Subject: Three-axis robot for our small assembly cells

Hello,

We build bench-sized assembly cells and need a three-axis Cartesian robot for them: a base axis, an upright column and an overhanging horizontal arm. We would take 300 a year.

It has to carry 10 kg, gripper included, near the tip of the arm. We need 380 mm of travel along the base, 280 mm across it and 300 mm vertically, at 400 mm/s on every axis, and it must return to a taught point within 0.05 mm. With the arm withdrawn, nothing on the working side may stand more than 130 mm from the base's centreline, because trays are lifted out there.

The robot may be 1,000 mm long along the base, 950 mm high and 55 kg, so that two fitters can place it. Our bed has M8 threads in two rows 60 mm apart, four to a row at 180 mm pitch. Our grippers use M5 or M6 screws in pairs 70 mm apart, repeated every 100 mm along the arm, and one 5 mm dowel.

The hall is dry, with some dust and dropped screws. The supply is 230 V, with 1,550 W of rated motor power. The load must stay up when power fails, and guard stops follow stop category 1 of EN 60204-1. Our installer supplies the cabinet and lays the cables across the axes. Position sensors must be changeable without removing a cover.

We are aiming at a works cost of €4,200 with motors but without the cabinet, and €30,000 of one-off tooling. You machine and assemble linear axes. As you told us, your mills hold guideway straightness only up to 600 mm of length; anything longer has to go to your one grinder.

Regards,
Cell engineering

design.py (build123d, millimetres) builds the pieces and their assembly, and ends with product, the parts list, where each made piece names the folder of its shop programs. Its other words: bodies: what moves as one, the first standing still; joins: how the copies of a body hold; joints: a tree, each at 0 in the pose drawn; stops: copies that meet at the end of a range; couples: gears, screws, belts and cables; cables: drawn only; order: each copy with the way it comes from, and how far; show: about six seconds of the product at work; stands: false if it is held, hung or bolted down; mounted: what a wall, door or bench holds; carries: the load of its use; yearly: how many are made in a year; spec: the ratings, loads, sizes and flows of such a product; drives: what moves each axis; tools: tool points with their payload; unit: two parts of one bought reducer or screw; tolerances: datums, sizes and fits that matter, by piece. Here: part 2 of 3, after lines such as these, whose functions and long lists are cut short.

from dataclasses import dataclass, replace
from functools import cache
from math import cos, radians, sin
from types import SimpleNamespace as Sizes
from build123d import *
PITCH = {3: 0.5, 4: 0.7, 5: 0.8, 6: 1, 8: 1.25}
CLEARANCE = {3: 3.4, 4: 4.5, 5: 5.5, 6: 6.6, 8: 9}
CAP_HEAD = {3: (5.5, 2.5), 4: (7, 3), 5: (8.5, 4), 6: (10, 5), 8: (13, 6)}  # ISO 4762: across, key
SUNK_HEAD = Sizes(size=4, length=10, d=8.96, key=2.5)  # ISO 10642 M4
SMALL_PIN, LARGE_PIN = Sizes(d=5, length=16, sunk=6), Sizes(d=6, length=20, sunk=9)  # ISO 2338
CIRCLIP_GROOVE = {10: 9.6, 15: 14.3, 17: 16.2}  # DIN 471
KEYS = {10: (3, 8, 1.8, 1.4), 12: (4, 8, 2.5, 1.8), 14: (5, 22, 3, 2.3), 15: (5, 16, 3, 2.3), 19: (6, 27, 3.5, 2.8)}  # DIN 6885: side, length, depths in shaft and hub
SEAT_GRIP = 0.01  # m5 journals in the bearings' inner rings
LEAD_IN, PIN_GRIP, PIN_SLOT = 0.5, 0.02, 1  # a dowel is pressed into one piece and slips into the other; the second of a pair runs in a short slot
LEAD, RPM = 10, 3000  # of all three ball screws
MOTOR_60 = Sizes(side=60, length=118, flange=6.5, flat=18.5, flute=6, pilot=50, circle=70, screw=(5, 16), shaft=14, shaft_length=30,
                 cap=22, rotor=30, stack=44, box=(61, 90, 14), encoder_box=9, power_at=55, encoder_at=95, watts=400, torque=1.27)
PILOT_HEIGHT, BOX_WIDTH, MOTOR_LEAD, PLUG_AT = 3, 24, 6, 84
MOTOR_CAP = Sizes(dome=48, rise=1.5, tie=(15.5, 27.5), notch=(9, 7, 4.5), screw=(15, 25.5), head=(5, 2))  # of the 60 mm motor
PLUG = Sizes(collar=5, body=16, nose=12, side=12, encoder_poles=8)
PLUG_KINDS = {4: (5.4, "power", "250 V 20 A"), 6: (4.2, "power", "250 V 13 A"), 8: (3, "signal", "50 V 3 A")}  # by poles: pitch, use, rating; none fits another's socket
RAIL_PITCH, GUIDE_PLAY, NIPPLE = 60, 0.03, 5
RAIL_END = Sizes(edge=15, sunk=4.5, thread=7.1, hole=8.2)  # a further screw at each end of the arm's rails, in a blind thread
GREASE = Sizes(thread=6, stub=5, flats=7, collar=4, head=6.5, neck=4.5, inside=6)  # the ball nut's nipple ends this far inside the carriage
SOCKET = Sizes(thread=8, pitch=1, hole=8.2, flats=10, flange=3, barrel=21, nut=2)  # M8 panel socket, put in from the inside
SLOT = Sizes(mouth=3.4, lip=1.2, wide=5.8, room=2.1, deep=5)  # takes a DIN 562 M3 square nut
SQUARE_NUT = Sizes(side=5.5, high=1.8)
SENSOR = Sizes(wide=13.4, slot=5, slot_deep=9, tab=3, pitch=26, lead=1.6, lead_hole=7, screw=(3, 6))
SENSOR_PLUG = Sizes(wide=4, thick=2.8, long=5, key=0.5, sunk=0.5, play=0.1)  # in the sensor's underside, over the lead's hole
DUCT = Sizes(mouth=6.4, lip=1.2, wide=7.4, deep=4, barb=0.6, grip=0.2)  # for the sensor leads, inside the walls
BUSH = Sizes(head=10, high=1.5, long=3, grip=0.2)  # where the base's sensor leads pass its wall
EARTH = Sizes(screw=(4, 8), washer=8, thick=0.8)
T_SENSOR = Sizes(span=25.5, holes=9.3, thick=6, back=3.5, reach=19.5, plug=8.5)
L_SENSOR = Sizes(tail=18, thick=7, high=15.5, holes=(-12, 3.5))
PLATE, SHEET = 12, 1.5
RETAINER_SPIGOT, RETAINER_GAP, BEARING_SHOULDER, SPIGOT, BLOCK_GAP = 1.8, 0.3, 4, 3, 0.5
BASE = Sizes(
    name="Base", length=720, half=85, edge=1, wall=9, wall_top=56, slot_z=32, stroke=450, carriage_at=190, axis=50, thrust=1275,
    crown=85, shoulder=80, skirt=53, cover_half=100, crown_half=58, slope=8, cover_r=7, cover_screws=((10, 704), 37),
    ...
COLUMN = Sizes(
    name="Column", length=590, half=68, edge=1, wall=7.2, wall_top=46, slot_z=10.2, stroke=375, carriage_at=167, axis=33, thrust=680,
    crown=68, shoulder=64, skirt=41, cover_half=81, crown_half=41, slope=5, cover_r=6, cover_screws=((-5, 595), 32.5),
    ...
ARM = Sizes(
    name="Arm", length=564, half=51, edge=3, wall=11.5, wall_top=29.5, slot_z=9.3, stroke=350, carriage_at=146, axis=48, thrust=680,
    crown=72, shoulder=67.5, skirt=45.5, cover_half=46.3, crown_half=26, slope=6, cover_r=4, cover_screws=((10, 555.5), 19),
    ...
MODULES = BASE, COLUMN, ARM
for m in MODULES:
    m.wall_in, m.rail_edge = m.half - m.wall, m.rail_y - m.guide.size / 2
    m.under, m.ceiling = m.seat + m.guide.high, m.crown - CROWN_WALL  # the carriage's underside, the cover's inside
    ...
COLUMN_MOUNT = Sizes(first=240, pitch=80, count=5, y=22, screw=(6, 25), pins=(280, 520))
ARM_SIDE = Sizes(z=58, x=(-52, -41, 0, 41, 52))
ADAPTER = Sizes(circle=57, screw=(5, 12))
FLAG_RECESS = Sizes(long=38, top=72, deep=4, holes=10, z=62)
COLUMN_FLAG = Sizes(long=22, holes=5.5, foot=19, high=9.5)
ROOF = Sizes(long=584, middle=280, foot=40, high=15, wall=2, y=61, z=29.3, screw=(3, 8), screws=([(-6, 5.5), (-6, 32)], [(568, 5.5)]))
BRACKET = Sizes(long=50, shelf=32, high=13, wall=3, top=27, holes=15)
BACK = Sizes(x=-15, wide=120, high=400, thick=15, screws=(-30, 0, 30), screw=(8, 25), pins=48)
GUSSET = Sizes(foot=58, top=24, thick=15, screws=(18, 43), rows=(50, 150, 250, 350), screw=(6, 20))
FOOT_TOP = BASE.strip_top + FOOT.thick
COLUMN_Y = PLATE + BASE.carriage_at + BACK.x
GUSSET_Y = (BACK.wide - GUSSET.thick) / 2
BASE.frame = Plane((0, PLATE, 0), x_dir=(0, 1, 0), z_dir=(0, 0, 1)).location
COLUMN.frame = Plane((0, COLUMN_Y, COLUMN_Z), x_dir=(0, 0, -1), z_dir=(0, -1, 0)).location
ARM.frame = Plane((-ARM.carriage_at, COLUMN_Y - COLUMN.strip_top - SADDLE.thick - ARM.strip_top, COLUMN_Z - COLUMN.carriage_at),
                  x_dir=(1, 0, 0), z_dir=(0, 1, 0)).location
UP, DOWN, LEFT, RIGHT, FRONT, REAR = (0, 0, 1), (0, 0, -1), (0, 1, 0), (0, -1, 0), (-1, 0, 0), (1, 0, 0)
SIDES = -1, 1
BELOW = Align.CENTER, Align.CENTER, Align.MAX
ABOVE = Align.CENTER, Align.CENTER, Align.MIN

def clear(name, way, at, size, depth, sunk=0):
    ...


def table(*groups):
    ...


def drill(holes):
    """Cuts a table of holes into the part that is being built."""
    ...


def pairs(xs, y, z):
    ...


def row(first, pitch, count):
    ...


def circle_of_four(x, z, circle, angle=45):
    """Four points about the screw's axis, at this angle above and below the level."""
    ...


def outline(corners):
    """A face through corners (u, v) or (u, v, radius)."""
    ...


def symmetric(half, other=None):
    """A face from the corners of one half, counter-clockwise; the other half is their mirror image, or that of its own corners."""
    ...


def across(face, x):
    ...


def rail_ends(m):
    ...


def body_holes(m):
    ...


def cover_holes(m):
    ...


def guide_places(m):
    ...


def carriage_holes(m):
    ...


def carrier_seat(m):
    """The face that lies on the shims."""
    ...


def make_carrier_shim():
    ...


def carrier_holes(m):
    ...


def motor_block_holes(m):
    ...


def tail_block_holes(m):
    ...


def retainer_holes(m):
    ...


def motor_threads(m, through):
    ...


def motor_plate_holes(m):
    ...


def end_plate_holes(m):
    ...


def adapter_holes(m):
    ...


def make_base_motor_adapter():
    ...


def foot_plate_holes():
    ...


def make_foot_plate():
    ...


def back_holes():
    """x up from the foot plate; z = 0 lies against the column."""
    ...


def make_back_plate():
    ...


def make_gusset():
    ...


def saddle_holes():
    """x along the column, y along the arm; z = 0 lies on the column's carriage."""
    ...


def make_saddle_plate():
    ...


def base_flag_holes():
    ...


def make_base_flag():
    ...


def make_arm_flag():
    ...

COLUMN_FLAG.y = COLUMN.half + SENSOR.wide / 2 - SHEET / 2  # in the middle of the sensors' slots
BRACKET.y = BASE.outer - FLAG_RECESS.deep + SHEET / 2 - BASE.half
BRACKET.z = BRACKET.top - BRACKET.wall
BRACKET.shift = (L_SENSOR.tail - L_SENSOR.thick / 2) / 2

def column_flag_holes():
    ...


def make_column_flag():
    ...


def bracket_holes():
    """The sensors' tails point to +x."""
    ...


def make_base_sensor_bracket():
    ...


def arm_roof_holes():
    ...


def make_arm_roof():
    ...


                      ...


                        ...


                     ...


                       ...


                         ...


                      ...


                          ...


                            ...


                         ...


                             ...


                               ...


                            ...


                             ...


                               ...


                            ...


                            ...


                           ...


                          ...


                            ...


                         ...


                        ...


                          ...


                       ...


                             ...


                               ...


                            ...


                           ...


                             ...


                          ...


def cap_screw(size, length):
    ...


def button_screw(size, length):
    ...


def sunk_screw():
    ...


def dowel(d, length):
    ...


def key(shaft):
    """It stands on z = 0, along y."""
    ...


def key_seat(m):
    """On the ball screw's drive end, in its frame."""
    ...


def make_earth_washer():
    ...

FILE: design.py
@cache
def make_lead_bush():
    with BuildPart() as part:
        Cylinder(BUSH.head / 2, BUSH.high, align=ABOVE)
        Cylinder((SENSOR.lead_hole + BUSH.grip) / 2, BUSH.long, align=BELOW)
        Hole(SENSOR.lead / 2)
        with Locations((0, 0, -BUSH.long)):  # its bore widens where the lead turns into the duct
            Cone(SENSOR.lead, SENSOR.lead / 2, BUSH.long, align=ABOVE, mode=Mode.SUBTRACT)
    return part.part


def duct_span(m):
    """The strip runs from where the leads leave the duct to the plate at the body's other end."""
    return (0, m.end - 15) if m is BASE else (m.start, m.length)


def duct_strip(m):
    """Along x from its middle; its face is z = 0, its neck is squeezed between the duct's lips, and its barbs lie behind them."""
    (start, end), neck = duct_span(m), (DUCT.mouth + DUCT.grip) / 2
    section = across(symmetric([(neck, 0), (neck, DUCT.lip), (DUCT.wide / 2 - 0.1, DUCT.lip), (DUCT.mouth / 2 - 0.15, DUCT.lip + DUCT.barb)]), (start - end) / 2)
    with BuildPart() as part:
        extrude(section, end - start, dir=REAR)
    return part.part


@cache
def make_slot_nut():
    with BuildPart() as part:
        Box(SQUARE_NUT.side, SQUARE_NUT.side, SQUARE_NUT.high, align=BELOW)
        Hole(SENSOR.screw[0] / 2)
    return part.part


# ---------------------------------------------------------------- bought: guides, ball screws, bearings
def rail_section(g, play=0):
    y, top, waist = g.size / 2 + play, g.rail_high + play, 0.12 * g.size
    upper, lower = g.rail_high - 2 - play, g.lift + 0.8 + play
    return symmetric([(y, 0), (y, lower), (y - waist, lower + waist), (y - waist, upper - waist), (y, upper), (y, top)])


def rail_holes(m):
    g = m.guide
    return table(clear("screws", UP, [(x, 0, g.rail_high) for x in row(m.rail_holes[0], RAIL_PITCH, m.rail_holes[1])], g.screw[0], g.rail_high, g.sunk),
                 m is ARM and clear("end screws", UP, [(x, 0, g.rail_high) for x in rail_ends(m)], g.screw[0], g.rail_high, RAIL_END.sunk))


def rail(m):
    section = across(rail_section(m.guide), m.rail[0])
    with BuildPart() as part:
        extrude(section, m.rail[1] - m.rail[0], dir=REAR)
        drill(rail_holes(m))
    return part.part


def block_threads(g):
    return [(x, side * g.across, g.high) for x in g.rows for side in SIDES]


def guide_block(g):
    """Steel body, two end caps with wipers, and a grease nipple on the +x end."""
    # its preloaded balls are drawn as a running gap round the rail
    channel = across(rail_section(g, GUIDE_PLAY), -g.long / 2)
    with BuildPart() as part:
        with Locations((0, 0, g.lift)):
            Box(g.steel, g.wide, g.high - g.lift, align=ABOVE)
            Box(g.long, g.wide - 1, g.high - g.lift - 1, align=ABOVE)
        with Locations(Plane((g.long / 2, 0, g.high - 5.5), z_dir=REAR)):
            Cylinder(2.5, NIPPLE, align=ABOVE)
        extrude(channel, g.long, dir=REAR, mode=Mode.SUBTRACT)
        with Locations(*block_threads(g)):
            Cylinder(g.thread / 2, g.deep, align=BELOW, mode=Mode.SUBTRACT)
    return part.part


def ball_screw(m):
    """z is the module's x: keyed drive end, lock thread, journal, ball track, tail journal with its circlip groove."""
    _, tail, _, wide = m.free
    groove = m.free_at + wide
    steps = [(m.drive_end, m.screw_at, m.lock_at), (m.journal, m.lock_at, m.bearings_at), (m.journal + SEAT_GRIP, m.bearings_at, m.bearings_end),
             (m.screw, m.bearings_end, m.free_at),  # the ball track is drawn as a plain cylinder
             (tail + SEAT_GRIP, m.free_at, groove), (CIRCLIP_GROOVE[tail], groove, groove + 1.1), (tail, groove + 1.1, m.screw_end)]
    seat = key_seat(m) * key(m.drive_end)
    with BuildPart() as part:
        for d, start, end in steps:
            with Locations((0, 0, start)):
                Cylinder(d / 2, end - start, align=ABOVE)
        for end in (0, -1):
            chamfer(part.faces().sort_by(Axis.Z)[end].edges(), 0.4)
        add(seat, mode=Mode.SUBTRACT)
    return part.part


def ball_nut(m):
    """The flange, with the thread for its grease nipple, lies below z = 0. Body, flange and bolt circle are DIN 69051's; flats and holes are made to order."""
    n = m.nut
    with BuildPart() as part:
        with BuildSketch():
            Circle(n.flange / 2)
            Rectangle(n.flange + 1, n.flats, mode=Mode.INTERSECT)
            with Locations(*[(y, z) for _, y, z in circle_of_four(0, 0, n.circle, n.angle)]):
                Circle(CLEARANCE[n.screw[0]] / 2, mode=Mode.SUBTRACT)
        extrude(amount=-n.thick)
        Cylinder(n.d / 2 - 0.01, n.body, align=ABOVE)
        chamfer(part.faces().sort_by(Axis.Z)[-1].edges(), LEAD_IN)
        with Locations((n.port, 0, -n.thick)):
            Cylinder(GREASE.thread / 2, GREASE.stub + 2, align=ABOVE, mode=Mode.SUBTRACT)
        Hole(m.screw / 2 + 0.03)
    return part.part


def nipple_reach(m):
    return m.carriage / 2 + m.nut.at - m.nut.thick - GREASE.inside


def grease_nipple(m):
    """A cone nipple on a long stem. With the cover slid off, a 15 mm coupler goes on straight, in the carriage's notch."""
    g, tip = GREASE, nipple_reach(m)
    with BuildPart() as part:
        with BuildSketch(Plane.XZ):
            Polygon((1, -g.stub), (g.thread / 2, -g.stub), (g.thread / 2, tip - 6), (g.neck / 2, tip - 5), (g.neck / 2, tip - 4), (g.head / 2, tip - 2.5),
                    (g.neck / 2, tip), (1, tip), align=None)
        revolve(axis=Axis.Z)
        with BuildSketch():
            RegularPolygon(g.flats / 2, 6, major_radius=False)
            Circle(1, mode=Mode.SUBTRACT)
        extrude(amount=g.collar)
    return part.part


def inner_ring(bearing):
    _, bore, outside, wide = bearing
    with BuildPart() as part:
        Cylinder(bore / 2 + 0.15 * (outside - bore), wide, align=ABOVE)
        Hole(bore / 2)
        with Locations((0, 0, wide / 2)):
            Torus((bore + outside) / 4, 0.15 * (outside - bore), mode=Mode.SUBTRACT)
    return part.part


def outer_ring(bearing):
    # the row of balls is drawn as one ring, and the seals are left out
    _, bore, outside, wide = bearing
    with BuildPart() as part:
        Cylinder(outside / 2, wide, align=ABOVE)
        Hole(outside / 2 - 0.15 * (outside - bore))
        with Locations((0, 0, wide / 2)):
            Torus((bore + outside) / 4, 0.15 * (outside - bore) - 0.02)
    return part.part


def lock_nut(m):
    outside, wide = m.lock_nut
    with BuildPart() as part:
        with BuildSketch():
            Circle(outside / 2)
            Circle(m.journal / 2, mode=Mode.SUBTRACT)
            with PolarLocations(outside / 2, 4):
                Rectangle(3.5, 3.5, mode=Mode.SUBTRACT)
        extrude(amount=wide)
    return part.part


def circlip(m):
    d = m.free[1]
    with BuildPart() as part:
        with BuildSketch():
            with Locations((0.5, 0)):
                Circle(d / 2 + 1.6)
            Circle(CIRCLIP_GROOVE[d] / 2, mode=Mode.SUBTRACT)
            with Locations((-d / 2, 0)):
                Rectangle(6, 1.5, mode=Mode.SUBTRACT)
        extrude(amount=1)
    return part.part


def buffer(m):
    b = m.buffer
    with BuildPart() as part:
        Cylinder(b.d / 2, b.long, align=ABOVE)
        fillet(part.edges().sort_by(Axis.Z)[-1], 1.5)
        Cylinder(b.stud / 2, b.stud_length, align=BELOW)
    return part.part


# ---------------------------------------------------------------- bought: couplings and motors
def sector(radius, start, end):
    ends = [(radius * cos(radians(a)), radius * sin(radians(a))) for a in (start, end)]
    return outline([(0, 0), *ends])


def hub(c, bore, keyway):
    """The hub lies below z = 0, its two jaws above; the clamp screw crosses the slit, and the keyway lies at this angle from it."""
    size, (side, _, _, deep) = c.screw[0], KEYS[bore]
    jaws = [sector(c.d, a - 22.5, a + 22.5) for a in (45, 225)]
    with BuildPart() as part:
        with BuildSketch():
            add(jaws)
            Circle(c.d / 2, mode=Mode.INTERSECT)
            Circle(max(0.28 * c.d, bore / 2 + 1), mode=Mode.SUBTRACT)
        extrude(amount=c.gap - 1)
        with BuildSketch():
            Circle(c.d / 2)
            Circle(bore / 2, mode=Mode.SUBTRACT)
            Rectangle(c.d, 1, align=(Align.MIN, Align.CENTER), mode=Mode.SUBTRACT)
            Rectangle(bore / 2 + deep, side, rotation=keyway, align=(Align.MIN, Align.CENTER), mode=Mode.SUBTRACT)
        extrude(amount=-c.hub)
        with Locations(Plane((c.offset, c.seat, -c.hub / 2), z_dir=LEFT)):
            Cylinder(CAP_HEAD[size][0] / 2 + 0.25, c.d, align=ABOVE, mode=Mode.SUBTRACT)
            Cylinder(CLEARANCE[size] / 2, c.seat, align=BELOW, mode=Mode.SUBTRACT)
            Cylinder(size / 2, c.d, align=BELOW, mode=Mode.SUBTRACT)
    return part.part


def spider(c):
    legs = [sector(c.d, a - 22.5, a + 22.5) for a in (0, 90, 180, 270)]
    with BuildPart() as part:
        with BuildSketch():
            add(legs)
            Circle(c.d / 2 - 0.3, mode=Mode.INTERSECT)
            Circle(0.27 * c.d)
            Circle(0.15 * c.d, mode=Mode.SUBTRACT)
        extrude(amount=c.gap)
    return part.part


def motor_section(k):
    half = k.side / 2
    return symmetric([(k.flat, -half, 1.5), (k.flat, -k.flat, k.flute), (half, -k.flat, 1.5), (half, k.flat, 1.5), (k.flat, k.flat, k.flute), (k.flat, half, 1.5)])


def motor_rooms(k):
    """Where the rotor's stack begins, where the brake begins, and where the encoder cap begins, behind the flange's face."""
    return k.flange + 10, k.flange + 10 + k.stack + 8, k.length - k.cap


def tie_notches(z):
    """In the 60 mm motor's four sides, below this height: the ends of its tie screws lie in them."""
    (x, y), (long, deep, high) = MOTOR_CAP.tie, MOTOR_CAP.notch
    with Locations(*[Rot(0, 0, 90 * k) * Pos(x, y, z) for k in range(4)]):
        Box(long, deep, high, align=BELOW, mode=Mode.SUBTRACT)
        Cylinder(2.2, high, align=BELOW)


def motor_case(k, brake=False):
    """The face is z = 0 and the shaft points to +z; the leads leave on the +x side."""
    (stack, brake_at, cap_at), (start, end, high), section = motor_rooms(k), k.box, motor_section(k)
    with BuildPart() as part:
        extrude(section, cap_at, dir=DOWN)
        with BuildSketch():
            RectangleRounded(k.side, k.side, 3)
            with PolarLocations(k.circle / 2, 4, 45):
                Circle(CLEARANCE[k.screw[0]] / 2, mode=Mode.SUBTRACT)
        extrude(amount=-k.flange)
        Cylinder(k.pilot / 2 - 0.01, PILOT_HEIGHT, align=ABOVE)
        chamfer(part.faces().sort_by(Axis.Z)[-1].edges(), LEAD_IN)
        with BuildSketch(Plane.YZ.offset(k.side / 2)), Locations((0, -(start + end) / 2)):
            RectangleRounded(BOX_WIDTH, end - start, 3)
        extrude(amount=high)
        chamfer(part.faces().sort_by(Axis.X)[-1].edges(), 1.5)
        if k is MOTOR_60:  # the box's sloping rear, the elbow in which the power lead turns outward, and the pockets of the box's screws
            with Locations(Location((k.side / 2 + high, 0, -end), (0, 45, 0))):
                Box(9, BOX_WIDTH, 9, mode=Mode.SUBTRACT)
            with Locations((k.side / 2, 0, 4 - k.power_at)):
                Box(7, 9, start - k.power_at + 4, align=(Align.MIN, Align.CENTER, Align.MAX))
            with Locations(*[(k.side / 2 + high, side * BOX_WIDTH / 2, -(start + end) / 2) for side in SIDES]):
                Cylinder(3.5, 8, rotation=(0, 90, 0), mode=Mode.SUBTRACT)
            tie_notches(0)
        Hole(k.shaft / 2 + 0.03)
        with Locations((0, 0, 2 - stack)):
            Cylinder(k.rotor / 2 + 0.5, k.stack + 4, align=BELOW, mode=Mode.SUBTRACT)
        if brake:
            with Locations((0, 0, -brake_at)):
                Cylinder(0.38 * k.side, cap_at - brake_at, align=BELOW, mode=Mode.SUBTRACT)
    return part.part


def motor_brake(k):
    """Spring-applied: magnet body, armature and end plate round the rotor's friction disc."""
    _, brake_at, cap_at = motor_rooms(k)
    with BuildPart() as part:
        with Locations((0, 0, -brake_at)):
            Cylinder(0.38 * k.side, cap_at - brake_at, align=BELOW)
        Hole(k.shaft / 2 + 0.5)
        with Locations((0, 0, -brake_at - 6)):
            Cylinder(0.3 * k.side + 0.5, 3.3, mode=Mode.SUBTRACT)
    return part.part


def motor_encoder(k):
    """The rear cap, with the reading head over the rotor's code disc."""
    c, cap_at, section = MOTOR_CAP, motor_rooms(k)[2], motor_section(k)
    rim = k.length - c.rise * (k is MOTOR_60)
    with BuildPart() as part:
        extrude(Pos(0, 0, -cap_at) * section, rim - cap_at, dir=DOWN)
        if k is MOTOR_60:  # the lead's hood, a low dome, and the heads of the cap's two screws
            with BuildSketch(Plane.YZ.offset(k.side / 2)), Locations((0, -(cap_at + 2 + rim) / 2)):
                RectangleRounded(BOX_WIDTH, rim - cap_at - 2, 3)
            extrude(amount=k.encoder_box)
            chamfer(part.faces().sort_by(Axis.X)[-1].edges(), 2.5)
            with BuildSketch(Plane.XZ), Locations((0, -rim)):
                Ellipse(c.dome / 2, c.rise)
                Rectangle(c.dome, c.dome, align=(Align.MIN, Align.MAX), mode=Mode.INTERSECT)
            revolve(axis=Axis.Z)
            with Locations(*[(-side * c.screw[0], side * c.screw[1], -rim) for side in SIDES]):
                Cylinder(c.head[0] / 2, c.head[1], align=BELOW)
            tie_notches(-cap_at)
        with Locations((0, 0, -cap_at)):
            Cylinder(0.3 * k.side, k.cap - 4, align=BELOW, mode=Mode.SUBTRACT)
        with Locations((0.22 * k.side, 0, -cap_at - 10)):
            Box(7, 10, k.cap - 12, align=BELOW)
    return part.part


def motor_rotor(k, brake=False):
    """Keyed shaft, magnet stack, code disc and, on the column, the brake's friction disc."""
    (stack, brake_at, cap_at), (side, length, sunk, _) = motor_rooms(k), KEYS[k.shaft]
    with BuildPart() as part:
        with Locations((0, 0, k.shaft_length)):
            Cylinder(k.shaft / 2, k.shaft_length + cap_at + 9, align=BELOW)
            chamfer(part.edges().sort_by(Axis.Z)[-1], LEAD_IN)
        with Locations((0, 0, k.shaft_length - 2)):
            Box(k.shaft / 2 + side - sunk, side, length, align=(Align.MAX, Align.CENTER, Align.MAX))
        with Locations((0, 0, -stack)):
            Cylinder(k.rotor / 2, k.stack, align=BELOW)
        with Locations((0, 0, -cap_at - 8)):
            Cylinder(0.27 * k.side, 1, align=BELOW)
        if brake:
            with Locations((0, 0, -brake_at - 6)):
                Cylinder(0.3 * k.side, 3)
    return part.part


@cache
def plug(poles):
    """A keyed plug with its latch; the lead enters at z = 0."""
    p, pitch = PLUG, PLUG_KINDS[poles][0]
    with BuildPart() as part:
        Cylinder(4, p.collar, align=ABOVE)
        with Locations((0, 0, p.collar)):
            Box(p.side, p.side, p.body, align=ABOVE)
        with Locations((0, 0, p.collar + p.body)), GridLocations(pitch, pitch, 2, poles // 2):
            Box(pitch - 0.8, pitch - 0.8, p.nose, align=ABOVE)
        with Locations((p.side / 2 + 2, 0, p.collar + 7)):
            Box(1.6, 5, 17, align=ABOVE)
        with Locations((p.side / 2, 0, p.collar + 12)):
            Box(3, 5, 3, align=ABOVE)
    return part.part


# ---------------------------------------------------------------- bought: sensors
def plug_outline(play=0):
    """A sensor's plug, seen along its lead, with the key on one side."""
    p = SENSOR_PLUG
    x, y = p.wide / 2 + play, p.thick / 2 + play
    return symmetric([(p.key + play, -y - p.key), (p.key + play, -y), (x, -y), (x, y)])


@cache
def make_sensor_plug():
    face = plug_outline()
    with BuildPart() as part:
        extrude(face, SENSOR_PLUG.long, dir=UP)
    return part.part


@cache
def make_slot_sensor():
    """T-shaped: it lies on z = 0, and its slot opens to +y."""
    s, t, p = SENSOR, T_SENSOR, SENSOR_PLUG
    socket = Pos(0, t.plug) * plug_outline(p.play)
    with BuildPart() as part:
        with BuildSketch():
            RectangleRounded(t.span, 2 * t.back, 2)
            with GridLocations(2 * t.holes, 0, 2, 1):
                Circle(CLEARANCE[3] / 2, mode=Mode.SUBTRACT)
        extrude(amount=s.tab)
        with Locations((0, -t.back, 0)):
            Box(t.thick, t.back + t.reach, s.wide, align=(Align.CENTER, Align.MIN, Align.MIN))
        with Locations((0, t.reach, s.wide / 2)):
            Box(t.thick, s.slot_deep, s.slot, align=(Align.CENTER, Align.MAX, Align.CENTER), mode=Mode.SUBTRACT)
        extrude(socket, p.sunk + p.long, dir=UP, mode=Mode.SUBTRACT)
    return part.part


@cache
def make_upright_sensor():
    """L-shaped: it stands on z = 0 with its tail to +x, and its slot opens upward."""
    s, k, p = SENSOR, L_SENSOR, SENSOR_PLUG
    socket = plug_outline(p.play)
    with BuildPart() as part:
        Box(k.thick, s.wide, k.high, align=ABOVE)
        Box(k.tail, s.wide, s.tab, align=(Align.MIN, Align.CENTER, Align.MIN))
        with Locations((0, 0, k.high)):
            Box(k.thick, s.slot, s.slot_deep, align=BELOW, mode=Mode.SUBTRACT)
        with Locations(*[(-k.holes[0], side * k.holes[1], 0) for side in SIDES]):
            Hole(CLEARANCE[3] / 2)
        extrude(socket, p.sunk + p.long, dir=UP, mode=Mode.SUBTRACT)
    return part.part


@cache
def make_sensor_socket():
    """Its flange, below z = 0, lies inside the wall. The leads are crimped to it on the bench, and their shared 24 V and 0 V are potted in its barrel."""
    s = SOCKET
    with BuildPart() as part:
        with BuildSketch():
            RegularPolygon(s.flats / 2, 6, major_radius=False)
        extrude(amount=-s.flange)
        Cylinder(s.thread / 2, s.barrel, align=ABOVE)
        with Locations((0, 0, s.barrel)):
            Cylinder(s.thread / 2 - 1, 6, align=BELOW, mode=Mode.SUBTRACT)
    return part.part


@cache
def make_socket_nut():
    with BuildPart() as part:
        with BuildSketch():
            RegularPolygon(SOCKET.flats / 2, 6, major_radius=False)
            Circle(SOCKET.thread / 2, mode=Mode.SUBTRACT)
        extrude(amount=SOCKET.nut)
    return part.part


# ---------------------------------------------------------------- places
def heads(frame, holes):
    """Where the screws' heads bear."""
    return [frame * Plane(point, z_dir=holes.way).location * Pos(0, 0, -holes.counterbore[1]) for point in holes.at]


def pins(frame, holes, pin):
    return [at * Pos(0, 0, -pin.sunk) for at in heads(frame, holes)]


def on_axis(m, x):
    """On the screw's axis: z along it, y up from the body's floor."""
    return m.frame * Plane((x, 0, m.axis), x_dir=(0, 1, 0), z_dir=REAR).location


def beside(frame, side, x, y, z):
    """On a side face: z out of it, y up from the body's floor."""
    return frame * Plane((x, side * y, z), x_dir=(-side, 0, 0), z_dir=(0, side, 0)).location


def motor_leads(m):
    """In the motor's frame: the points and directions of the power lead and of the encoder lead."""
    k, face = m.motor, m.motor.side / 2
    if m is BASE:  # they hang down on the motor's far side, and their plugs lie on the bed
        bed = PLUG.side / 2 - m.axis
        return [[((face + 5, -BOX_WIDTH / 2, -k.power_at), RIGHT), ((face + 8, bed, -k.power_at + 32), UP)],
                [((face, 0, -k.encoder_at), REAR), ((face + 26, -24, -k.encoder_at), RIGHT), ((face + 26, bed, -k.encoder_at + 24), UP)]]
    return [[((face + 7, 0, -k.power_at), REAR), ((PLUG_AT, 0, -k.power_at), REAR)],
            [((face + k.encoder_box, 0, -k.encoder_at - 11), (0.87, 0, 0.5)), ((face + 34, 0, -k.encoder_at), REAR), ((PLUG_AT, 0, -k.encoder_at), REAR)]]


def places(m):
    """Every copy of one module."""
    frame, slide, c, n = m.frame, m.frame * Pos(m.carriage_at, 0, 0), m.coupling, m.nut
    in_body, in_block, in_plate, in_end, in_slide = body_holes(m), motor_block_holes(m), motor_plate_holes(m), end_plate_holes(m), carriage_holes(m)
    in_tail = tail_block_holes(m) if m.tail_x else in_end
    motor, nut = on_axis(m, m.motor_at) * Rot(0, 0, 90 - 90 * m.lead_side), on_axis(m, m.carriage_at + n.at)
    carrier, ring = slide * Pos(n.at, 0, 0), on_axis(m, m.bearings_end + RETAINER_SPIGOT)
    motor_hub, screw_hub = motor * Pos(0, 0, m.motor.shaft_length), on_axis(m, m.screw_at) * Rot(0, 180, 0)
    clamp = Plane((c.offset, c.seat, -c.hub / 2), z_dir=LEFT).location
    earth = heads(frame, in_body["earth screw"])
    rails, fixed = [frame * Pos(0, side * m.rail_y, m.seat) for side in SIDES], [on_axis(m, m.bearings_at + k * m.fixed[3]) for k in (0, 1)]
    at = {
        **{role: [frame] for role in ("body", "cover", "motor block", "motor plate", "end plate")},
        "carriage": [slide], "nut carrier": [carrier], "retainer": [ring], "spacer": [on_axis(m, m.bearings_at - m.spacer)],
        "rail": rails, "rail screw": [screw for one in rails for holes in rail_holes(m).values() for screw in heads(one, holes)],
        "guide block": [slide * Pos(point) * Rot(0, 0, 180 * (point[0] < 0)) for point in guide_places(m)],
        "block screw": heads(slide, in_slide["block screws"]),
        "carrier screw, thread lock": heads(carrier, carrier_holes(m)["carriage screws"]) if m is ARM else heads(slide, in_slide["carrier screws"]),
        "carrier shim": [carrier * Pos(at) for at in pairs(m.carrier.shim_x, m.carrier.y, m.wing if m is ARM else carrier_seat(m))],
        "ball screw": [on_axis(m, 0)], "ball nut": [nut], "grease nipple": [nut * Pos(n.port, 0, -n.thick) * Rot(180, 0, 0)],
        "flange screw": [screw * Pos(0, 0, n.thick) for screw in heads(carrier, carrier_holes(m)["flange screws"])],
        "fixed bearing inner": fixed, "fixed bearing outer": fixed,
        "free bearing inner": [on_axis(m, m.free_at)], "free bearing outer": [on_axis(m, m.free_at)],
        "circlip": [on_axis(m, m.free_at + m.free[3] + 0.05)], "lock nut, thread lock": [on_axis(m, m.lock_at)],
        "retainer screw, thread lock": heads(ring, retainer_holes(m)["screws"]),
        "motor end buffer": heads(frame, in_block["buffers"]), "far end buffer": heads(frame, in_tail["buffers"]),
        "block dowel": pins(frame, in_body["block dowels"], SMALL_PIN),
        "foot screw": heads(frame, in_block["foot screws"]) + (heads(frame, in_tail["foot screws"]) if m.tail_x else []),
        "motor hub": [motor_hub], "screw hub": [screw_hub], "spider": [on_axis(m, m.spider_at)], "clamp screw, thread lock": [screw_hub * clamp, motor_hub * clamp],
        "motor": [motor], "motor rotor": [motor], "motor encoder": [motor],
        "motor screw": [screw * Pos(0, 0, m.motor.flange) for screw in heads(frame, motor_threads(m, 0))],
        **{role: [motor * Plane(lead[-1][0], z_dir=lead[-1][1], x_dir=LEFT if m is BASE else DOWN).location]
           for role, lead in zip(("power plug", "encoder plug"), motor_leads(m))},
        "key": [on_axis(m, 0) * key_seat(m)], "earth washer": earth, "earth screw": [earth[0] * Pos(0, 0, EARTH.thick)],
        "motor plate screw": heads(frame, in_plate["body screws"]), "end plate screw": heads(frame, in_end["body screws"]),
        "cover screw": heads(frame, cover_holes(m)["cover screws"]), "strip dowel": pins(slide, in_slide["strip dowels"], m.strip_pin)}
    sockets = {"Base": in_end, "Column": in_body, "Arm": in_plate}[m.name]["sockets"]
    outside = [frame * Plane(point, x_dir=REAR if m is COLUMN else UP, z_dir=sockets.way).location for point in sockets.at]
    at |= {"socket nut": outside, "sensor socket": [one * Pos(0, 0, -sockets.depth) for one in outside],
           "duct strip": [beside(frame, side, sum(duct_span(m)) / 2, m.wall_in, m.lead_z) for side in m.sensor_sides]}
    if m.tail_x:
        at["tail block"] = [frame]
    if m is BASE:
        brackets = [frame * Pos(x + SENSOR.pitch / 2 - BRACKET.shift, -m.half, BRACKET.z) * Rot(0, 0, 180) for x in m.sensors[::2]]
        flags, holes = [beside(slide, -1, 0, m.outer - FLAG_RECESS.deep, 0)], bracket_holes()
        slot_screws = [screw for one in brackets for screw in heads(one, holes["slot screws"])]
        at |= {"motor adapter": [frame], "adapter screw, thread lock": heads(frame, adapter_holes(m)["plate screws"]), "sensor bracket": brackets,
               "sensor": [one * Pos(point) for one in brackets for point in holes["leads"].at], "bracket screw": slot_screws,
               "sensor screw": [screw * Pos(0, 0, SENSOR.tab) for one in brackets for screw in heads(one, holes["sensor screws"])],
               "slot nut": [one * Pos(side * BRACKET.holes, -SLOT.lip, m.slot_z - BRACKET.z) * Rot(-90, 0, 0) for one in brackets for side in SIDES],
               "flag": flags, "flag screw": heads(flags[0], base_flag_holes()["screws"]),
               "lead bush": heads(frame, in_body["sensor leads right"])}
        return at | {"sensor plug": [one * Pos(0, 0, SENSOR_PLUG.sunk) for one in at["sensor"]]}
    sensors = [beside(frame, side, x, m.half, m.slot_z) for side in m.sensor_sides for x in m.sensors]
    at |= {"sensor": sensors, "sensor screw": [one * Pos(side * T_SENSOR.holes, 0, SENSOR.tab) for one in sensors for side in SIDES],
           "slot nut": [one * Pos(side * T_SENSOR.holes, 0, -SLOT.lip) for one in sensors for side in SIDES],
           "sensor plug": [one * Pos(0, T_SENSOR.plug, SENSOR_PLUG.sunk) for one in sensors]}
    if m is COLUMN:
        flag = slide * Pos(0, -COLUMN_FLAG.y, m.under) * Rot(180, 0, 0)
        return at | {"flag": [flag], "flag screw": heads(flag, column_flag_holes()["screws"]), "motor brake": [motor],
                     "end plate dowel": pins(frame, in_body["end plate dowels"], SMALL_PIN)}
    roof = beside(frame, -1, ROOF.middle, ROOF.y, ROOF.z)
    return at | {"roof": [roof], "roof screw": heads(roof, arm_roof_holes()["screws"]),
                 "flag": [beside(slide, -1, 0, y, 0) for y in (m.outer, -m.outer - SHEET)],
                 "flag screw": [beside(slide, side, x, m.outer + SHEET, ARM_SIDE.z) for side in SIDES for x in ARM_SIDE.x[-2:]]}


base, column, arm = (places(m) for m in MODULES)
foot = BASE.frame * Pos(BASE.carriage_at, 0, BASE.strip_top)
back = Plane((0, COLUMN_Y, FOOT_TOP), x_dir=(0, 0, 1), z_dir=(0, 1, 0)).location
gussets = [Plane((side * GUSSET_Y + GUSSET.thick / 2, COLUMN_Y + BACK.thick, FOOT_TOP), x_dir=(0, 0, 1), z_dir=(-1, 0, 0)).location for side in SIDES]
saddle = COLUMN.frame * Pos(COLUMN.carriage_at, 0, COLUMN.strip_top)
links = {
    "Foot plate screw": heads(foot, foot_plate_holes()["carriage screws"]), "Bracket screw": heads(foot, foot_plate_holes()["bracket screws"]),
    "Back plate dowel": [at * Pos(0, 0, LARGE_PIN.sunk - LARGE_PIN.length) for at in heads(back, back_holes()["foot dowels"])], "Gusset screw": heads(back, back_holes()["gusset screws"]),
    "Column mounting screw": heads(back, back_holes()["column screws"]),
    "Column mounting dowel": pins(COLUMN.frame, body_holes(COLUMN)["back plate dowels"], LARGE_PIN),
    "Saddle screw": heads(saddle, saddle_holes()["carriage screws"]), "Arm mounting screw": heads(saddle, saddle_holes()["arm screws"])}


def copies(where, piece):
    return [at * piece for at in where]


if __name__ == "__main__":
    assembly = Compound(children=[
        *copies(base["body"], make_base_body()),  # Base body
        *copies(base["cover"], make_base_cover()),  # Base cover
        *copies(base["carriage"], make_base_carriage()),  # Base carriage
        *copies(base["nut carrier"], make_base_nut_carrier()),  # Base nut carrier
        *copies(base["carrier shim"], make_carrier_shim()),  # Base carrier shim
        *copies(base["motor block"], make_base_motor_block()),  # Base motor block
        *copies(base["tail block"], make_base_tail_block()),  # Base tail block
        *copies(base["retainer"], make_base_retainer()),  # Base retainer
        *copies(base["spacer"], make_base_spacer()),  # Base spacer
        *copies(base["motor plate"], make_base_motor_plate()),  # Base motor plate
        *copies(base["end plate"], make_base_end_plate()),  # Base end plate
        *copies(base["motor adapter"], make_base_motor_adapter()),  # Base motor adapter
        *copies(base["flag"], make_base_flag()),  # Base flag
        *copies(base["sensor bracket"], make_base_sensor_bracket()),  # Base sensor bracket
        *copies(base["rail"], rail(BASE)),  # Base rail
        *copies(base["guide block"], guide_block(BASE.guide)),  # Base guide block
        *copies(base["ball screw"], ball_screw(BASE)),  # Base ball screw
        *copies(base["ball nut"], ball_nut(BASE)),  # Base ball nut
        *copies(base["grease nipple"], grease_nipple(BASE)),  # Base grease nipple
        *copies(base["fixed bearing inner"], inner_ring(BASE.fixed)),  # Base fixed bearing inner
        *copies(base["fixed bearing outer"], outer_ring(BASE.fixed)),  # Base fixed bearing outer
        *copies(base["free bearing inner"], inner_ring(BASE.free)),  # Base free bearing inner
        *copies(base["free bearing outer"], outer_ring(BASE.free)),  # Base free bearing outer
        *copies(base["lock nut, thread lock"], lock_nut(BASE)),  # Base lock nut, thread lock
        *copies(base["circlip"], circlip(BASE)),  # Base circlip
        *copies(base["motor hub"], hub(BASE.coupling, BASE.motor.shaft, 180)),  # Base motor hub
        *copies(base["screw hub"], hub(BASE.coupling, BASE.drive_end, 90)),  # Base screw hub
        *copies(base["spider"], spider(BASE.coupling)),  # Base spider
        *copies(base["motor"], motor_case(BASE.motor)),  # Base motor
        *copies(base["motor rotor"], motor_rotor(BASE.motor)),  # Base motor rotor
        *copies(base["motor encoder"], motor_encoder(BASE.motor)),  # Base motor encoder
        *copies(base["power plug"], plug(BASE.poles)),  # Base power plug
        *copies(base["encoder plug"], plug(PLUG.encoder_poles)),  # Base encoder plug
        *copies(base["key"], key(BASE.drive_end)),  # Base key
        *copies(base["earth washer"], make_earth_washer()),  # Base earth washer
        *copies(base["earth screw"], button_screw(*EARTH.screw)),  # Base earth screw
        *copies(base["lead bush"], make_lead_bush()),  # Base lead bush
        *copies(base["duct strip"], duct_strip(BASE)),  # Base duct strip
        *copies(base["motor end buffer"], buffer(BASE)),  # Base motor end buffer
        *copies(base["far end buffer"], buffer(BASE)),  # Base far end buffer
        *copies(base["sensor"], make_upright_sensor()),  # Base sensor
        *copies(base["sensor plug"], make_sensor_plug()),  # Base sensor plug
        *copies(base["sensor socket"], make_sensor_socket()),  # Base sensor socket
        *copies(base["socket nut"], make_socket_nut()),  # Base socket nut
        *copies(base["slot nut"], make_slot_nut()),  # Base slot nut
        *copies(base["block dowel"], dowel(SMALL_PIN.d, SMALL_PIN.length)),  # Base block dowel
        *copies(base["strip dowel"], dowel(BASE.strip_pin.d, BASE.strip_pin.length)),  # Base strip dowel
        *copies(base["rail screw"], cap_screw(*BASE.guide.screw)),  # Base rail screw
        *copies(base["block screw"], cap_screw(*BASE.block_screw)),  # Base block screw
        *copies(base["carrier screw, thread lock"], cap_screw(*BASE.carrier.screw)),  # Base carrier screw, thread lock
        *copies(base["flange screw"], cap_screw(*BASE.nut.screw)),  # Base flange screw
        *copies(base["foot screw"], cap_screw(*BASE.foot_screw)),  # Base foot screw
        *copies(base["retainer screw, thread lock"], button_screw(*BASE.retainer_screw)),  # Base retainer screw, thread lock
        *copies(base["clamp screw, thread lock"], cap_screw(*BASE.coupling.screw)),  # Base clamp screw, thread lock
        *copies(base["motor screw"], cap_screw(*BASE.motor.screw)),  # Base motor screw
        *copies(base["adapter screw, thread lock"], cap_screw(*ADAPTER.screw)),  # Base adapter screw, thread lock
        *copies(base["motor plate screw"], cap_screw(4, PLATE + 4)),  # Base motor plate screw
        *copies(base["end plate screw"], sunk_screw()),  # Base end plate screw
        *copies(base["cover screw"], sunk_screw()),  # Base cover screw
        *copies(base["bracket screw"], button_screw(*SENSOR.screw)),  # Base bracket screw
        *copies(base["sensor screw"], button_screw(*SENSOR.screw)),  # Base sensor screw
        *copies(base["flag screw"], button_screw(*SENSOR.screw)),  # Base flag screw
        *copies(column["body"], make_column_body()),  # Column body
        *copies(column["cover"], make_column_cover()),  # Column cover
        *copies(column["carriage"], make_column_carriage()),  # Column carriage
        *copies(column["nut carrier"], make_column_nut_carrier()),  # Column nut carrier
        *copies(column["carrier shim"], make_carrier_shim()),  # Column carrier shim
        *copies(column["motor block"], make_column_motor_block()),  # Column motor block
        *copies(column["retainer"], make_column_retainer()),  # Column retainer
        *copies(column["spacer"], make_column_spacer()),  # Column spacer
        *copies(column["motor plate"], make_column_motor_plate()),  # Column motor plate
        *copies(column["end plate"], make_column_end_plate()),  # Column end plate
        *copies(column["flag"], make_column_flag()),  # Column flag
        *copies(column["rail"], rail(COLUMN)),  # Column rail
        *copies(column["guide block"], guide_block(COLUMN.guide)),  # Column guide block
        *copies(column["ball screw"], ball_screw(COLUMN)),  # Column ball screw
        *copies(column["ball nut"], ball_nut(COLUMN)),  # Column ball nut
        *copies(column["grease nipple"], grease_nipple(COLUMN)),  # Column grease nipple
        *copies(column["fixed bearing inner"], inner_ring(COLUMN.fixed)),  # Column fixed bearing inner
        *copies(column["fixed bearing outer"], outer_ring(COLUMN.fixed)),  # Column fixed bearing outer
        *copies(column["free bearing inner"], inner_ring(COLUMN.free)),  # Column free bearing inner
        *copies(column["free bearing outer"], outer_ring(COLUMN.free)),  # Column free bearing outer
        *copies(column["lock nut, thread lock"], lock_nut(COLUMN)),  # Column lock nut, thread lock
        *copies(column["circlip"], circlip(COLUMN)),  # Column circlip
        *copies(column["motor hub"], hub(COLUMN.coupling, COLUMN.motor.shaft, 180)),  # Column motor hub
        *copies(column["screw hub"], hub(COLUMN.coupling, COLUMN.drive_end, 90)),  # Column screw hub
        *copies(column["spider"], spider(COLUMN.coupling)),  # Column spider
        *copies(column["motor"], motor_case(COLUMN.motor, brake=True)),  # Column motor
        *copies(column["motor rotor"], motor_rotor(COLUMN.motor, brake=True)),  # Column motor rotor
        *copies(column["motor brake"], motor_brake(COLUMN.motor)),  # Column motor brake
        *copies(column["motor encoder"], motor_encoder(COLUMN.motor)),  # Column motor encoder
        *copies(column["power plug"], plug(COLUMN.poles)),  # Column power plug
        *copies(column["encoder plug"], plug(PLUG.encoder_poles)),  # Column encoder plug
        *copies(column["key"], key(COLUMN.drive_end)),  # Column key
        *copies(column["earth washer"], make_earth_washer()),  # Column earth washer
        *copies(column["earth screw"], button_screw(*EARTH.screw)),  # Column earth screw
        *copies(column["duct strip"], duct_strip(COLUMN)),  # Column duct strip
        *copies(column["motor end buffer"], buffer(COLUMN)),  # Column motor end buffer
        *copies(column["far end buffer"], buffer(COLUMN)),  # Column far end buffer
        *copies(column["sensor"], make_slot_sensor()),  # Column sensor
        *copies(column["sensor plug"], make_sensor_plug()),  # Column sensor plug
        *copies(column["sensor socket"], make_sensor_socket()),  # Column sensor socket
        *copies(column["socket nut"], make_socket_nut()),  # Column socket nut
        *copies(column["slot nut"], make_slot_nut()),  # Column slot nut
        *copies(column["block dowel"], dowel(SMALL_PIN.d, SMALL_PIN.length)),  # Column block dowel
        *copies(column["end plate dowel"], dowel(SMALL_PIN.d, SMALL_PIN.length)),  # Column end plate dowel
        *copies(column["strip dowel"], dowel(COLUMN.strip_pin.d, COLUMN.strip_pin.length)),  # Column strip dowel
        *copies(column["rail screw"], cap_screw(*COLUMN.guide.screw)),  # Column rail screw
        *copies(column["block screw"], cap_screw(*COLUMN.block_screw)),  # Column block screw
        *copies(column["carrier screw, thread lock"], cap_screw(*COLUMN.carrier.screw)),  # Column carrier screw, thread lock
        *copies(column["flange screw"], cap_screw(*COLUMN.nut.screw)),  # Column flange screw
        *copies(column["foot screw"], cap_screw(*COLUMN.foot_screw)),  # Column foot screw
        *copies(column["retainer screw, thread lock"], button_screw(*COLUMN.retainer_screw)),  # Column retainer screw, thread lock
        *copies(column["clamp screw, thread lock"], cap_screw(*COLUMN.coupling.screw)),  # Column clamp screw, thread lock
        *copies(column["motor screw"], cap_screw(*COLUMN.motor.screw)),  # Column motor screw
        *copies(column["motor plate screw"], cap_screw(4, PLATE + 4)),  # Column motor plate screw
        *copies(column["end plate screw"], cap_screw(4, COLUMN.end_plate + 4)),  # Column end plate screw
        *copies(column["cover screw"], sunk_screw()),  # Column cover screw
        *copies(column["sensor screw"], button_screw(*SENSOR.screw)),  # Column sensor screw
        *copies(column["flag screw"], button_screw(*SENSOR.screw)),  # Column flag screw
        *copies(arm["body"], make_arm_body()),  # Arm body
        *copies(arm["cover"], make_arm_cover()),  # Arm cover
        *copies(arm["carriage"], make_arm_carriage()),  # Arm carriage
        *copies(arm["nut carrier"], make_arm_nut_carrier()),  # Arm nut carrier
        *copies(arm["carrier shim"], make_carrier_shim()),  # Arm carrier shim
        *copies(arm["motor block"], make_arm_motor_block()),  # Arm motor block
        *copies(arm["tail block"], make_arm_tail_block()),  # Arm tail block
        *copies(arm["retainer"], make_arm_retainer()),  # Arm retainer
        *copies(arm["spacer"], make_arm_spacer()),  # Arm spacer
        *copies(arm["motor plate"], make_arm_motor_plate()),  # Arm motor plate
        *copies(arm["end plate"], make_arm_end_plate()),  # Arm end plate
        *copies(arm["flag"], make_arm_flag()),  # Arm flag
        *copies(arm["roof"], make_arm_roof()),  # Arm roof
        *copies(arm["rail"], rail(ARM)),  # Arm rail
        *copies(arm["guide block"], guide_block(ARM.guide)),  # Arm guide block
        *copies(arm["ball screw"], ball_screw(ARM)),  # Arm ball screw
        *copies(arm["ball nut"], ball_nut(ARM)),  # Arm ball nut
        *copies(arm["grease nipple"], grease_nipple(ARM)),  # Arm grease nipple
        *copies(arm["fixed bearing inner"], inner_ring(ARM.fixed)),  # Arm fixed bearing inner
        *copies(arm["fixed bearing outer"], outer_ring(ARM.fixed)),  # Arm fixed bearing outer
        *copies(arm["free bearing inner"], inner_ring(ARM.free)),  # Arm free bearing inner
        *copies(arm["free bearing outer"], outer_ring(ARM.free)),  # Arm free bearing outer
        *copies(arm["lock nut, thread lock"], lock_nut(ARM)),  # Arm lock nut, thread lock
        *copies(arm["circlip"], circlip(ARM)),  # Arm circlip
        *copies(arm["motor hub"], hub(ARM.coupling, ARM.motor.shaft, 180)),  # Arm motor hub
        *copies(arm["screw hub"], hub(ARM.coupling, ARM.drive_end, 90)),  # Arm screw hub
        *copies(arm["spider"], spider(ARM.coupling)),  # Arm spider
        *copies(arm["motor"], motor_case(ARM.motor)),  # Arm motor
        *copies(arm["motor rotor"], motor_rotor(ARM.motor)),  # Arm motor rotor
        *copies(arm["motor encoder"], motor_encoder(ARM.motor)),  # Arm motor encoder
        *copies(arm["power plug"], plug(ARM.poles)),  # Arm power plug
        *copies(arm["encoder plug"], plug(PLUG.encoder_poles)),  # Arm encoder plug
        *copies(arm["key"], key(ARM.drive_end)),  # Arm key
        *copies(arm["earth washer"], make_earth_washer()),  # Arm earth washer
        *copies(arm["earth screw"], button_screw(*EARTH.screw)),  # Arm earth screw
        *copies(arm["duct strip"], duct_strip(ARM)),  # Arm duct strip
        *copies(arm["motor end buffer"], buffer(ARM)),  # Arm motor end buffer
        *copies(arm["far end buffer"], buffer(ARM)),  # Arm far end buffer
        *copies(arm["sensor"], make_slot_sensor()),  # Arm sensor
        *copies(arm["sensor plug"], make_sensor_plug()),  # Arm sensor plug
        *copies(arm["sensor socket"], make_sensor_socket()),  # Arm sensor socket
        *copies(arm["socket nut"], make_socket_nut()),  # Arm socket nut
        *copies(arm["slot nut"], make_slot_nut()),  # Arm slot nut
        *copies(arm["block dowel"], dowel(SMALL_PIN.d, SMALL_PIN.length)),  # Arm block dowel
        *copies(arm["strip dowel"], dowel(ARM.strip_pin.d, ARM.strip_pin.length)),  # Arm strip dowel
        *copies(arm["rail screw"], cap_screw(*ARM.guide.screw)),  # Arm rail screw
        *copies(arm["block screw"], cap_screw(*ARM.block_screw)),  # Arm block screw
        *copies(arm["carrier screw, thread lock"], cap_screw(*ARM.carrier.screw)),  # Arm carrier screw, thread lock
        *copies(arm["flange screw"], cap_screw(*ARM.nut.screw)),  # Arm flange screw
        *copies(arm["foot screw"], cap_screw(*ARM.foot_screw)),  # Arm foot screw
        *copies(arm["retainer screw, thread lock"], button_screw(*ARM.retainer_screw)),  # Arm retainer screw, thread lock
        *copies(arm["clamp screw, thread lock"], cap_screw(*ARM.coupling.screw)),  # Arm clamp screw, thread lock
        *copies(arm["motor screw"], cap_screw(*ARM.motor.screw)),  # Arm motor screw
        *copies(arm["motor plate screw"], cap_screw(4, PLATE + 4)),  # Arm motor plate screw
        *copies(arm["end plate screw"], cap_screw(4, ARM.end_plate + 4)),  # Arm end plate screw
        *copies(arm["cover screw"], sunk_screw()),  # Arm cover screw
        *copies(arm["sensor screw"], button_screw(*SENSOR.screw)),  # Arm sensor screw
        *copies(arm["flag screw"], button_screw(*SENSOR.screw)),  # Arm flag screw
        *copies(arm["roof screw"], button_screw(*ROOF.screw)),  # Arm roof screw
        foot * make_foot_plate(),  # Foot plate-1
        back * make_back_plate(),  # Back plate-1
        *copies(gussets, make_gusset()),  # Gusset
        saddle * make_saddle_plate(),  # Saddle plate-1
        *copies(links["Foot plate screw"], cap_screw(*BASE.strip_screw)),  # Foot plate screw
        *copies(links["Bracket screw"], cap_screw(*BACK.screw)),  # Bracket screw
        *copies(links["Gusset screw"], cap_screw(*GUSSET.screw)),  # Gusset screw
        *copies(links["Column mounting screw"], cap_screw(*COLUMN_MOUNT.screw)),  # Column mounting screw
        *copies(links["Saddle screw"], cap_screw(*COLUMN.strip_screw)),  # Saddle screw
        *copies(links["Arm mounting screw"], cap_screw(*ARM.strip_screw)),  # Arm mounting screw
        *copies(links["Back plate dowel"], dowel(LARGE_PIN.d, LARGE_PIN.length)),  # Back plate dowel
        *copies(links["Column mounting dowel"], dowel(LARGE_PIN.d, LARGE_PIN.length)),  # Column mounting dowel
    ])


# ---------------------------------------------------------------- the product
PLACES = {"Base": base, "Column": column, "Arm": arm}
SILVER, DARK, BLACK, STEEL = "aluminium", "#4a4a4c paint", "black plastic", "steel"
EXTRUDED, MILLED, TURNED, CUT = "aluminium 6063-T6", "aluminium 6061-T6", "steel C45", "stainless steel 304"


def named(m, *roles):
    return [f"{m.name} {role}-{k + 1}" for role in roles for k in range(len(PLACES[m.name].get(role, ())))]


def linked(*pieces):
    return [f"{piece}-{k + 1}" for piece in pieces for k in range(len(links[piece]))]


def point(frame, at):
    return [round(v, 3) for v in (frame * Pos(at)).position]


def way(frame, direction):
    return [round(a - b, 4) for a, b in zip((frame * Pos(direction)).position, frame.position)]


def thread(male, d, pitch, start, end):
    return {"male": male, "d": d, "pitch": pitch, "from": list(start), "to": list(end)}


def cap(screw): return {"bought": "ISO4762 M%dx%d" % screw}
def button(screw): return {"bought": "ISO7380 M%dx%d" % screw}
def pin(p): return {"bought": f"ISO2338 {p.d}x{p.length}"}

def module_pieces(m):
    g, c, k, n, b = m.guide, m.coupling, m.motor, m.nut, m.buffer
    sunk = {"bought": f"ISO10642 M{SUNK_HEAD.size}x{SUNK_HEAD.length}"}
    motor = f"AC servo motor {k.side} mm, {k.watts} W, 200 V, {RPM} rpm, {k.torque} N m, 17-bit absolute encoder" + ", brake 1.3 N m 24 V" * (m is COLUMN)
    screw = f"ball screw {m.screw} x {LEAD} C7 with flanged nut, ends machined"
    coupling = {"bought": f"jaw coupling {c.d} x {2 * c.hub + c.gap}, clamp hubs bored {k.shaft} and {m.drive_end}, with keyways"}
    clamp_hub = {**coupling, "material": MILLED, "finish": SILVER, "grams": c.grams,
                 "threads": [thread(False, c.screw[0], PITCH[c.screw[0]], (c.offset, -0.5, -c.hub / 2), (c.offset, -c.d / 3, -c.hub / 2))]}
    ground = {"material": "bearing steel 100Cr6", "finish": STEEL}
    fixed = {"bought": "angular contact ball bearing %s, %d x %d x %d, sealed, matched pair" % m.fixed, **ground}
    free = {"bought": "deep groove ball bearing %s, %d x %d x %d, sealed" % m.free, **ground}
    stop = {"bought": f"polyurethane buffer {b.d} x {b.long}, 90 Shore A, with M{b.stud} stud", "material": "TPU", "finish": "#c8862a plastic", "grams": b.grams,
            "threads": [thread(True, b.stud, PITCH[b.stud], (0, 0, 0), (0, 0, -b.stud_length))]}
    pieces = {
        "rail": {"bought": f"profile rail size {g.size}, {m.rail[1] - m.rail[0]:g} long" + ", with end holes" * (m is ARM), **ground,
                 "grams": round(g.rail_grams * (m.rail[1] - m.rail[0]))},
        "guide block": {"bought": f"ball guide block size {g.size}, {g.long} long, for profile rail", **ground, "grams": g.grams,
                        "threads": [thread(False, g.thread, PITCH[g.thread], at, (*at[:2], g.high - g.deep)) for at in block_threads(g)]},
        "ball screw": {"bought": screw, **ground, "threads": [thread(True, m.journal, 1, (0, 0, m.lock_at), (0, 0, m.bearings_at - 1))]},
        "ball nut": {"bought": screw, **ground, "grams": n.grams,
                     "threads": [thread(False, GREASE.thread, PITCH[GREASE.thread], (n.port, 0, -n.thick), (n.port, 0, GREASE.stub + 2 - n.thick))]},
        "grease nipple": {"bought": f"cone grease nipple DIN 71412 A, M{GREASE.thread}, long stem, {nipple_reach(m):g} high", "material": "free-cutting steel 11SMnPb30",
                          "finish": "zinc steel", "threads": [thread(True, GREASE.thread, PITCH[GREASE.thread], (0, 0, 0), (0, 0, -GREASE.stub))]},
        "fixed bearing inner": fixed, "fixed bearing outer": fixed, "free bearing inner": free, "free bearing outer": free,
        "key": {"bought": "parallel key DIN 6885 A {0} x {0} x {1}".format(*KEYS[m.drive_end]), "material": TURNED, "finish": STEEL},
        "lock nut, thread lock": {"bought": f"bearing nut DIN 981 M{m.journal}x1", "material": TURNED, "finish": "blackened steel",
                     "threads": [thread(False, m.journal, 1, (0, 0, 0), (0, 0, m.lock_nut[1]))]},
        "circlip": {"bought": f"circlip DIN 471 {m.free[1]} x 1", "material": "spring steel", "finish": "blackened steel", "flexible": True},
        "motor hub": clamp_hub, "screw hub": clamp_hub, "spider": {**coupling, "material": "TPU", "finish": "#c0281e plastic"},
        "motor": {"bought": motor, "material": MILLED, "finish": DARK, "grams": 2000 if m is BASE else 900},
        "motor rotor": {"bought": motor, "material": TURNED, "finish": STEEL, "grams": 750 if m is BASE else 330},
        "motor brake": {"bought": motor, "material": TURNED, "finish": "blackened steel", "grams": 380},
        "motor encoder": {"bought": motor, "material": MILLED, "finish": DARK, "grams": 150 if m is BASE else 90},
        **{role: {"bought": "keyed {2} plug with latch, {0} poles at {1} pitch, {3}".format(poles, *PLUG_KINDS[poles]), "material": "PA6", "finish": "#7c7c7e plastic", "grams": 6}
           for role, poles in (("power plug", m.poles), ("encoder plug", PLUG.encoder_poles))},
        "earth washer": {"bought": "serrated washer DIN 6798 A4.3", "material": CUT, "finish": "stainless steel"},  # its teeth are left out
        "earth screw": {**button(EARTH.screw), "finish": "zinc steel"},
        "lead bush": {"bought": f"slit rubber lead bush for a {SENSOR.lead_hole} hole and a {SENSOR.lead} lead", "material": "rubber EPDM", "finish": "black rubber"},
        "duct strip": {"bought": f"soft slot cover strip for a {DUCT.mouth} slot, cut to length", "material": "TPE", "finish": BLACK},
        "motor end buffer": stop, "far end buffer": stop,
        "sensor": {"bought": f"slotted optical home and limit sensor, 24 V, {'L' if m is BASE else 'T'}-shaped, with 3-pole socket", "material": "PBT-GF30", "grams": 3,
                   "finish": BLACK if m is BASE else "#3c3c3e plastic"},
        "sensor plug": {"bought": "keyed crimp plug, 3 poles at 1 pitch, 50 V 1 A", "material": "PA6", "finish": "white plastic"},
        "socket nut": {"bought": f"flat panel nut M{SOCKET.thread}x{SOCKET.pitch}, {SOCKET.flats} across flats", "material": "brass C360", "finish": "nickel",
                       "threads": [thread(False, SOCKET.thread, SOCKET.pitch, (0, 0, 0), (0, 0, SOCKET.nut))]},
        "sensor socket": {"bought": "M8 panel socket, rear mounted, 6 pins, 30 V 1.5 A", "material": "brass C360", "finish": "nickel", "grams": 6,
                          "threads": [thread(True, SOCKET.thread, SOCKET.pitch, (0, 0, 0), (0, 0, SOCKET.barrel))]},
        "slot nut": {"bought": "square nut DIN 562 M3", "material": "mild steel S235", "finish": "zinc steel",
                     "threads": [thread(False, 3, PITCH[3], (0, 0, 0), (0, 0, -SQUARE_NUT.high))]},
        "block dowel": pin(SMALL_PIN), "end plate dowel": pin(SMALL_PIN), "strip dowel": pin(m.strip_pin), "rail screw": cap(g.screw), "block screw": cap(m.block_screw),
        "carrier screw, thread lock": cap(m.carrier.screw), "flange screw": cap(n.screw), "foot screw": cap(m.foot_screw), "retainer screw, thread lock": button(m.retainer_screw),
        "clamp screw, thread lock": cap(c.screw), "motor screw": cap(k.screw), "adapter screw, thread lock": cap(ADAPTER.screw),
        "motor plate screw": cap((4, PLATE + 4)), "end plate screw": sunk if m is BASE else cap((4, m.end_plate + 4)), "cover screw": {**sunk, "finish": "zinc steel"},
        "roof screw": button(ROOF.screw), "bracket screw": button(SENSOR.screw), "sensor screw": button(SENSOR.screw), "flag screw": {**button(SENSOR.screw), "finish": "zinc steel"}}
    own = [("body", EXTRUDED, SILVER), ("cover", EXTRUDED, SILVER), ("carriage", EXTRUDED, SILVER), ("nut carrier", MILLED, SILVER),
           ("motor block", EXTRUDED, SILVER), ("tail block", MILLED, SILVER), ("retainer", TURNED, "blackened steel"), ("spacer", TURNED, "blackened steel"),
           ("motor plate", MILLED, DARK), ("end plate", MILLED, DARK), ("motor adapter", MILLED, DARK), ("flag", CUT, "stainless steel"),
           ("sensor bracket", EXTRUDED, SILVER), ("roof", EXTRUDED, SILVER)]
    for role, material, finish in own:
        pieces[role] = {"folder": f"{m.name} {role}".lower().replace(" ", "_"), "material": material, "finish": finish}
    pieces["carrier shim"] = {"folder": "carrier_shim", "material": CUT, "finish": "stainless steel"}
    return {f"{m.name} {role}": piece for role, piece in pieces.items() if role in PLACES[m.name]}


TURNING = ("ball screw", "fixed bearing inner", "free bearing inner", "spacer", "lock nut, thread lock", "circlip", "key", "screw hub", "spider", "motor hub", "clamp screw, thread lock", "motor rotor")
SLIDING = ("carriage", "guide block", "block screw", "nut carrier", "carrier shim", "carrier screw, thread lock", "ball nut", "grease nipple", "flange screw",
           "strip dowel", "flag", "flag screw")


def standing(m):
    return named(m, *[role for role in PLACES[m.name] if role not in TURNING + SLIDING])


def module_joins(m):
    one = lambda role: f"{m.name} {role}-1"
    return [*[[copy, one("body"), "press"] for copy in named(m, "block dowel", "end plate dowel")], *[[copy, one("carriage"), "press"] for copy in named(m, "strip dowel")],
            *[[copy, one("ball screw"), "press"] for copy in named(m, "fixed bearing inner", "free bearing inner")],
            *[[copy, one("body"), "press"] for copy in named(m, "lead bush")], *[[copy, one("body"), "snap"] for copy in named(m, "duct strip")],
            [one("circlip"), one("ball screw"), "snap"], [one("screw hub"), one("ball screw"), "clamp"], [one("motor hub"), one("motor rotor"), "clamp"]]
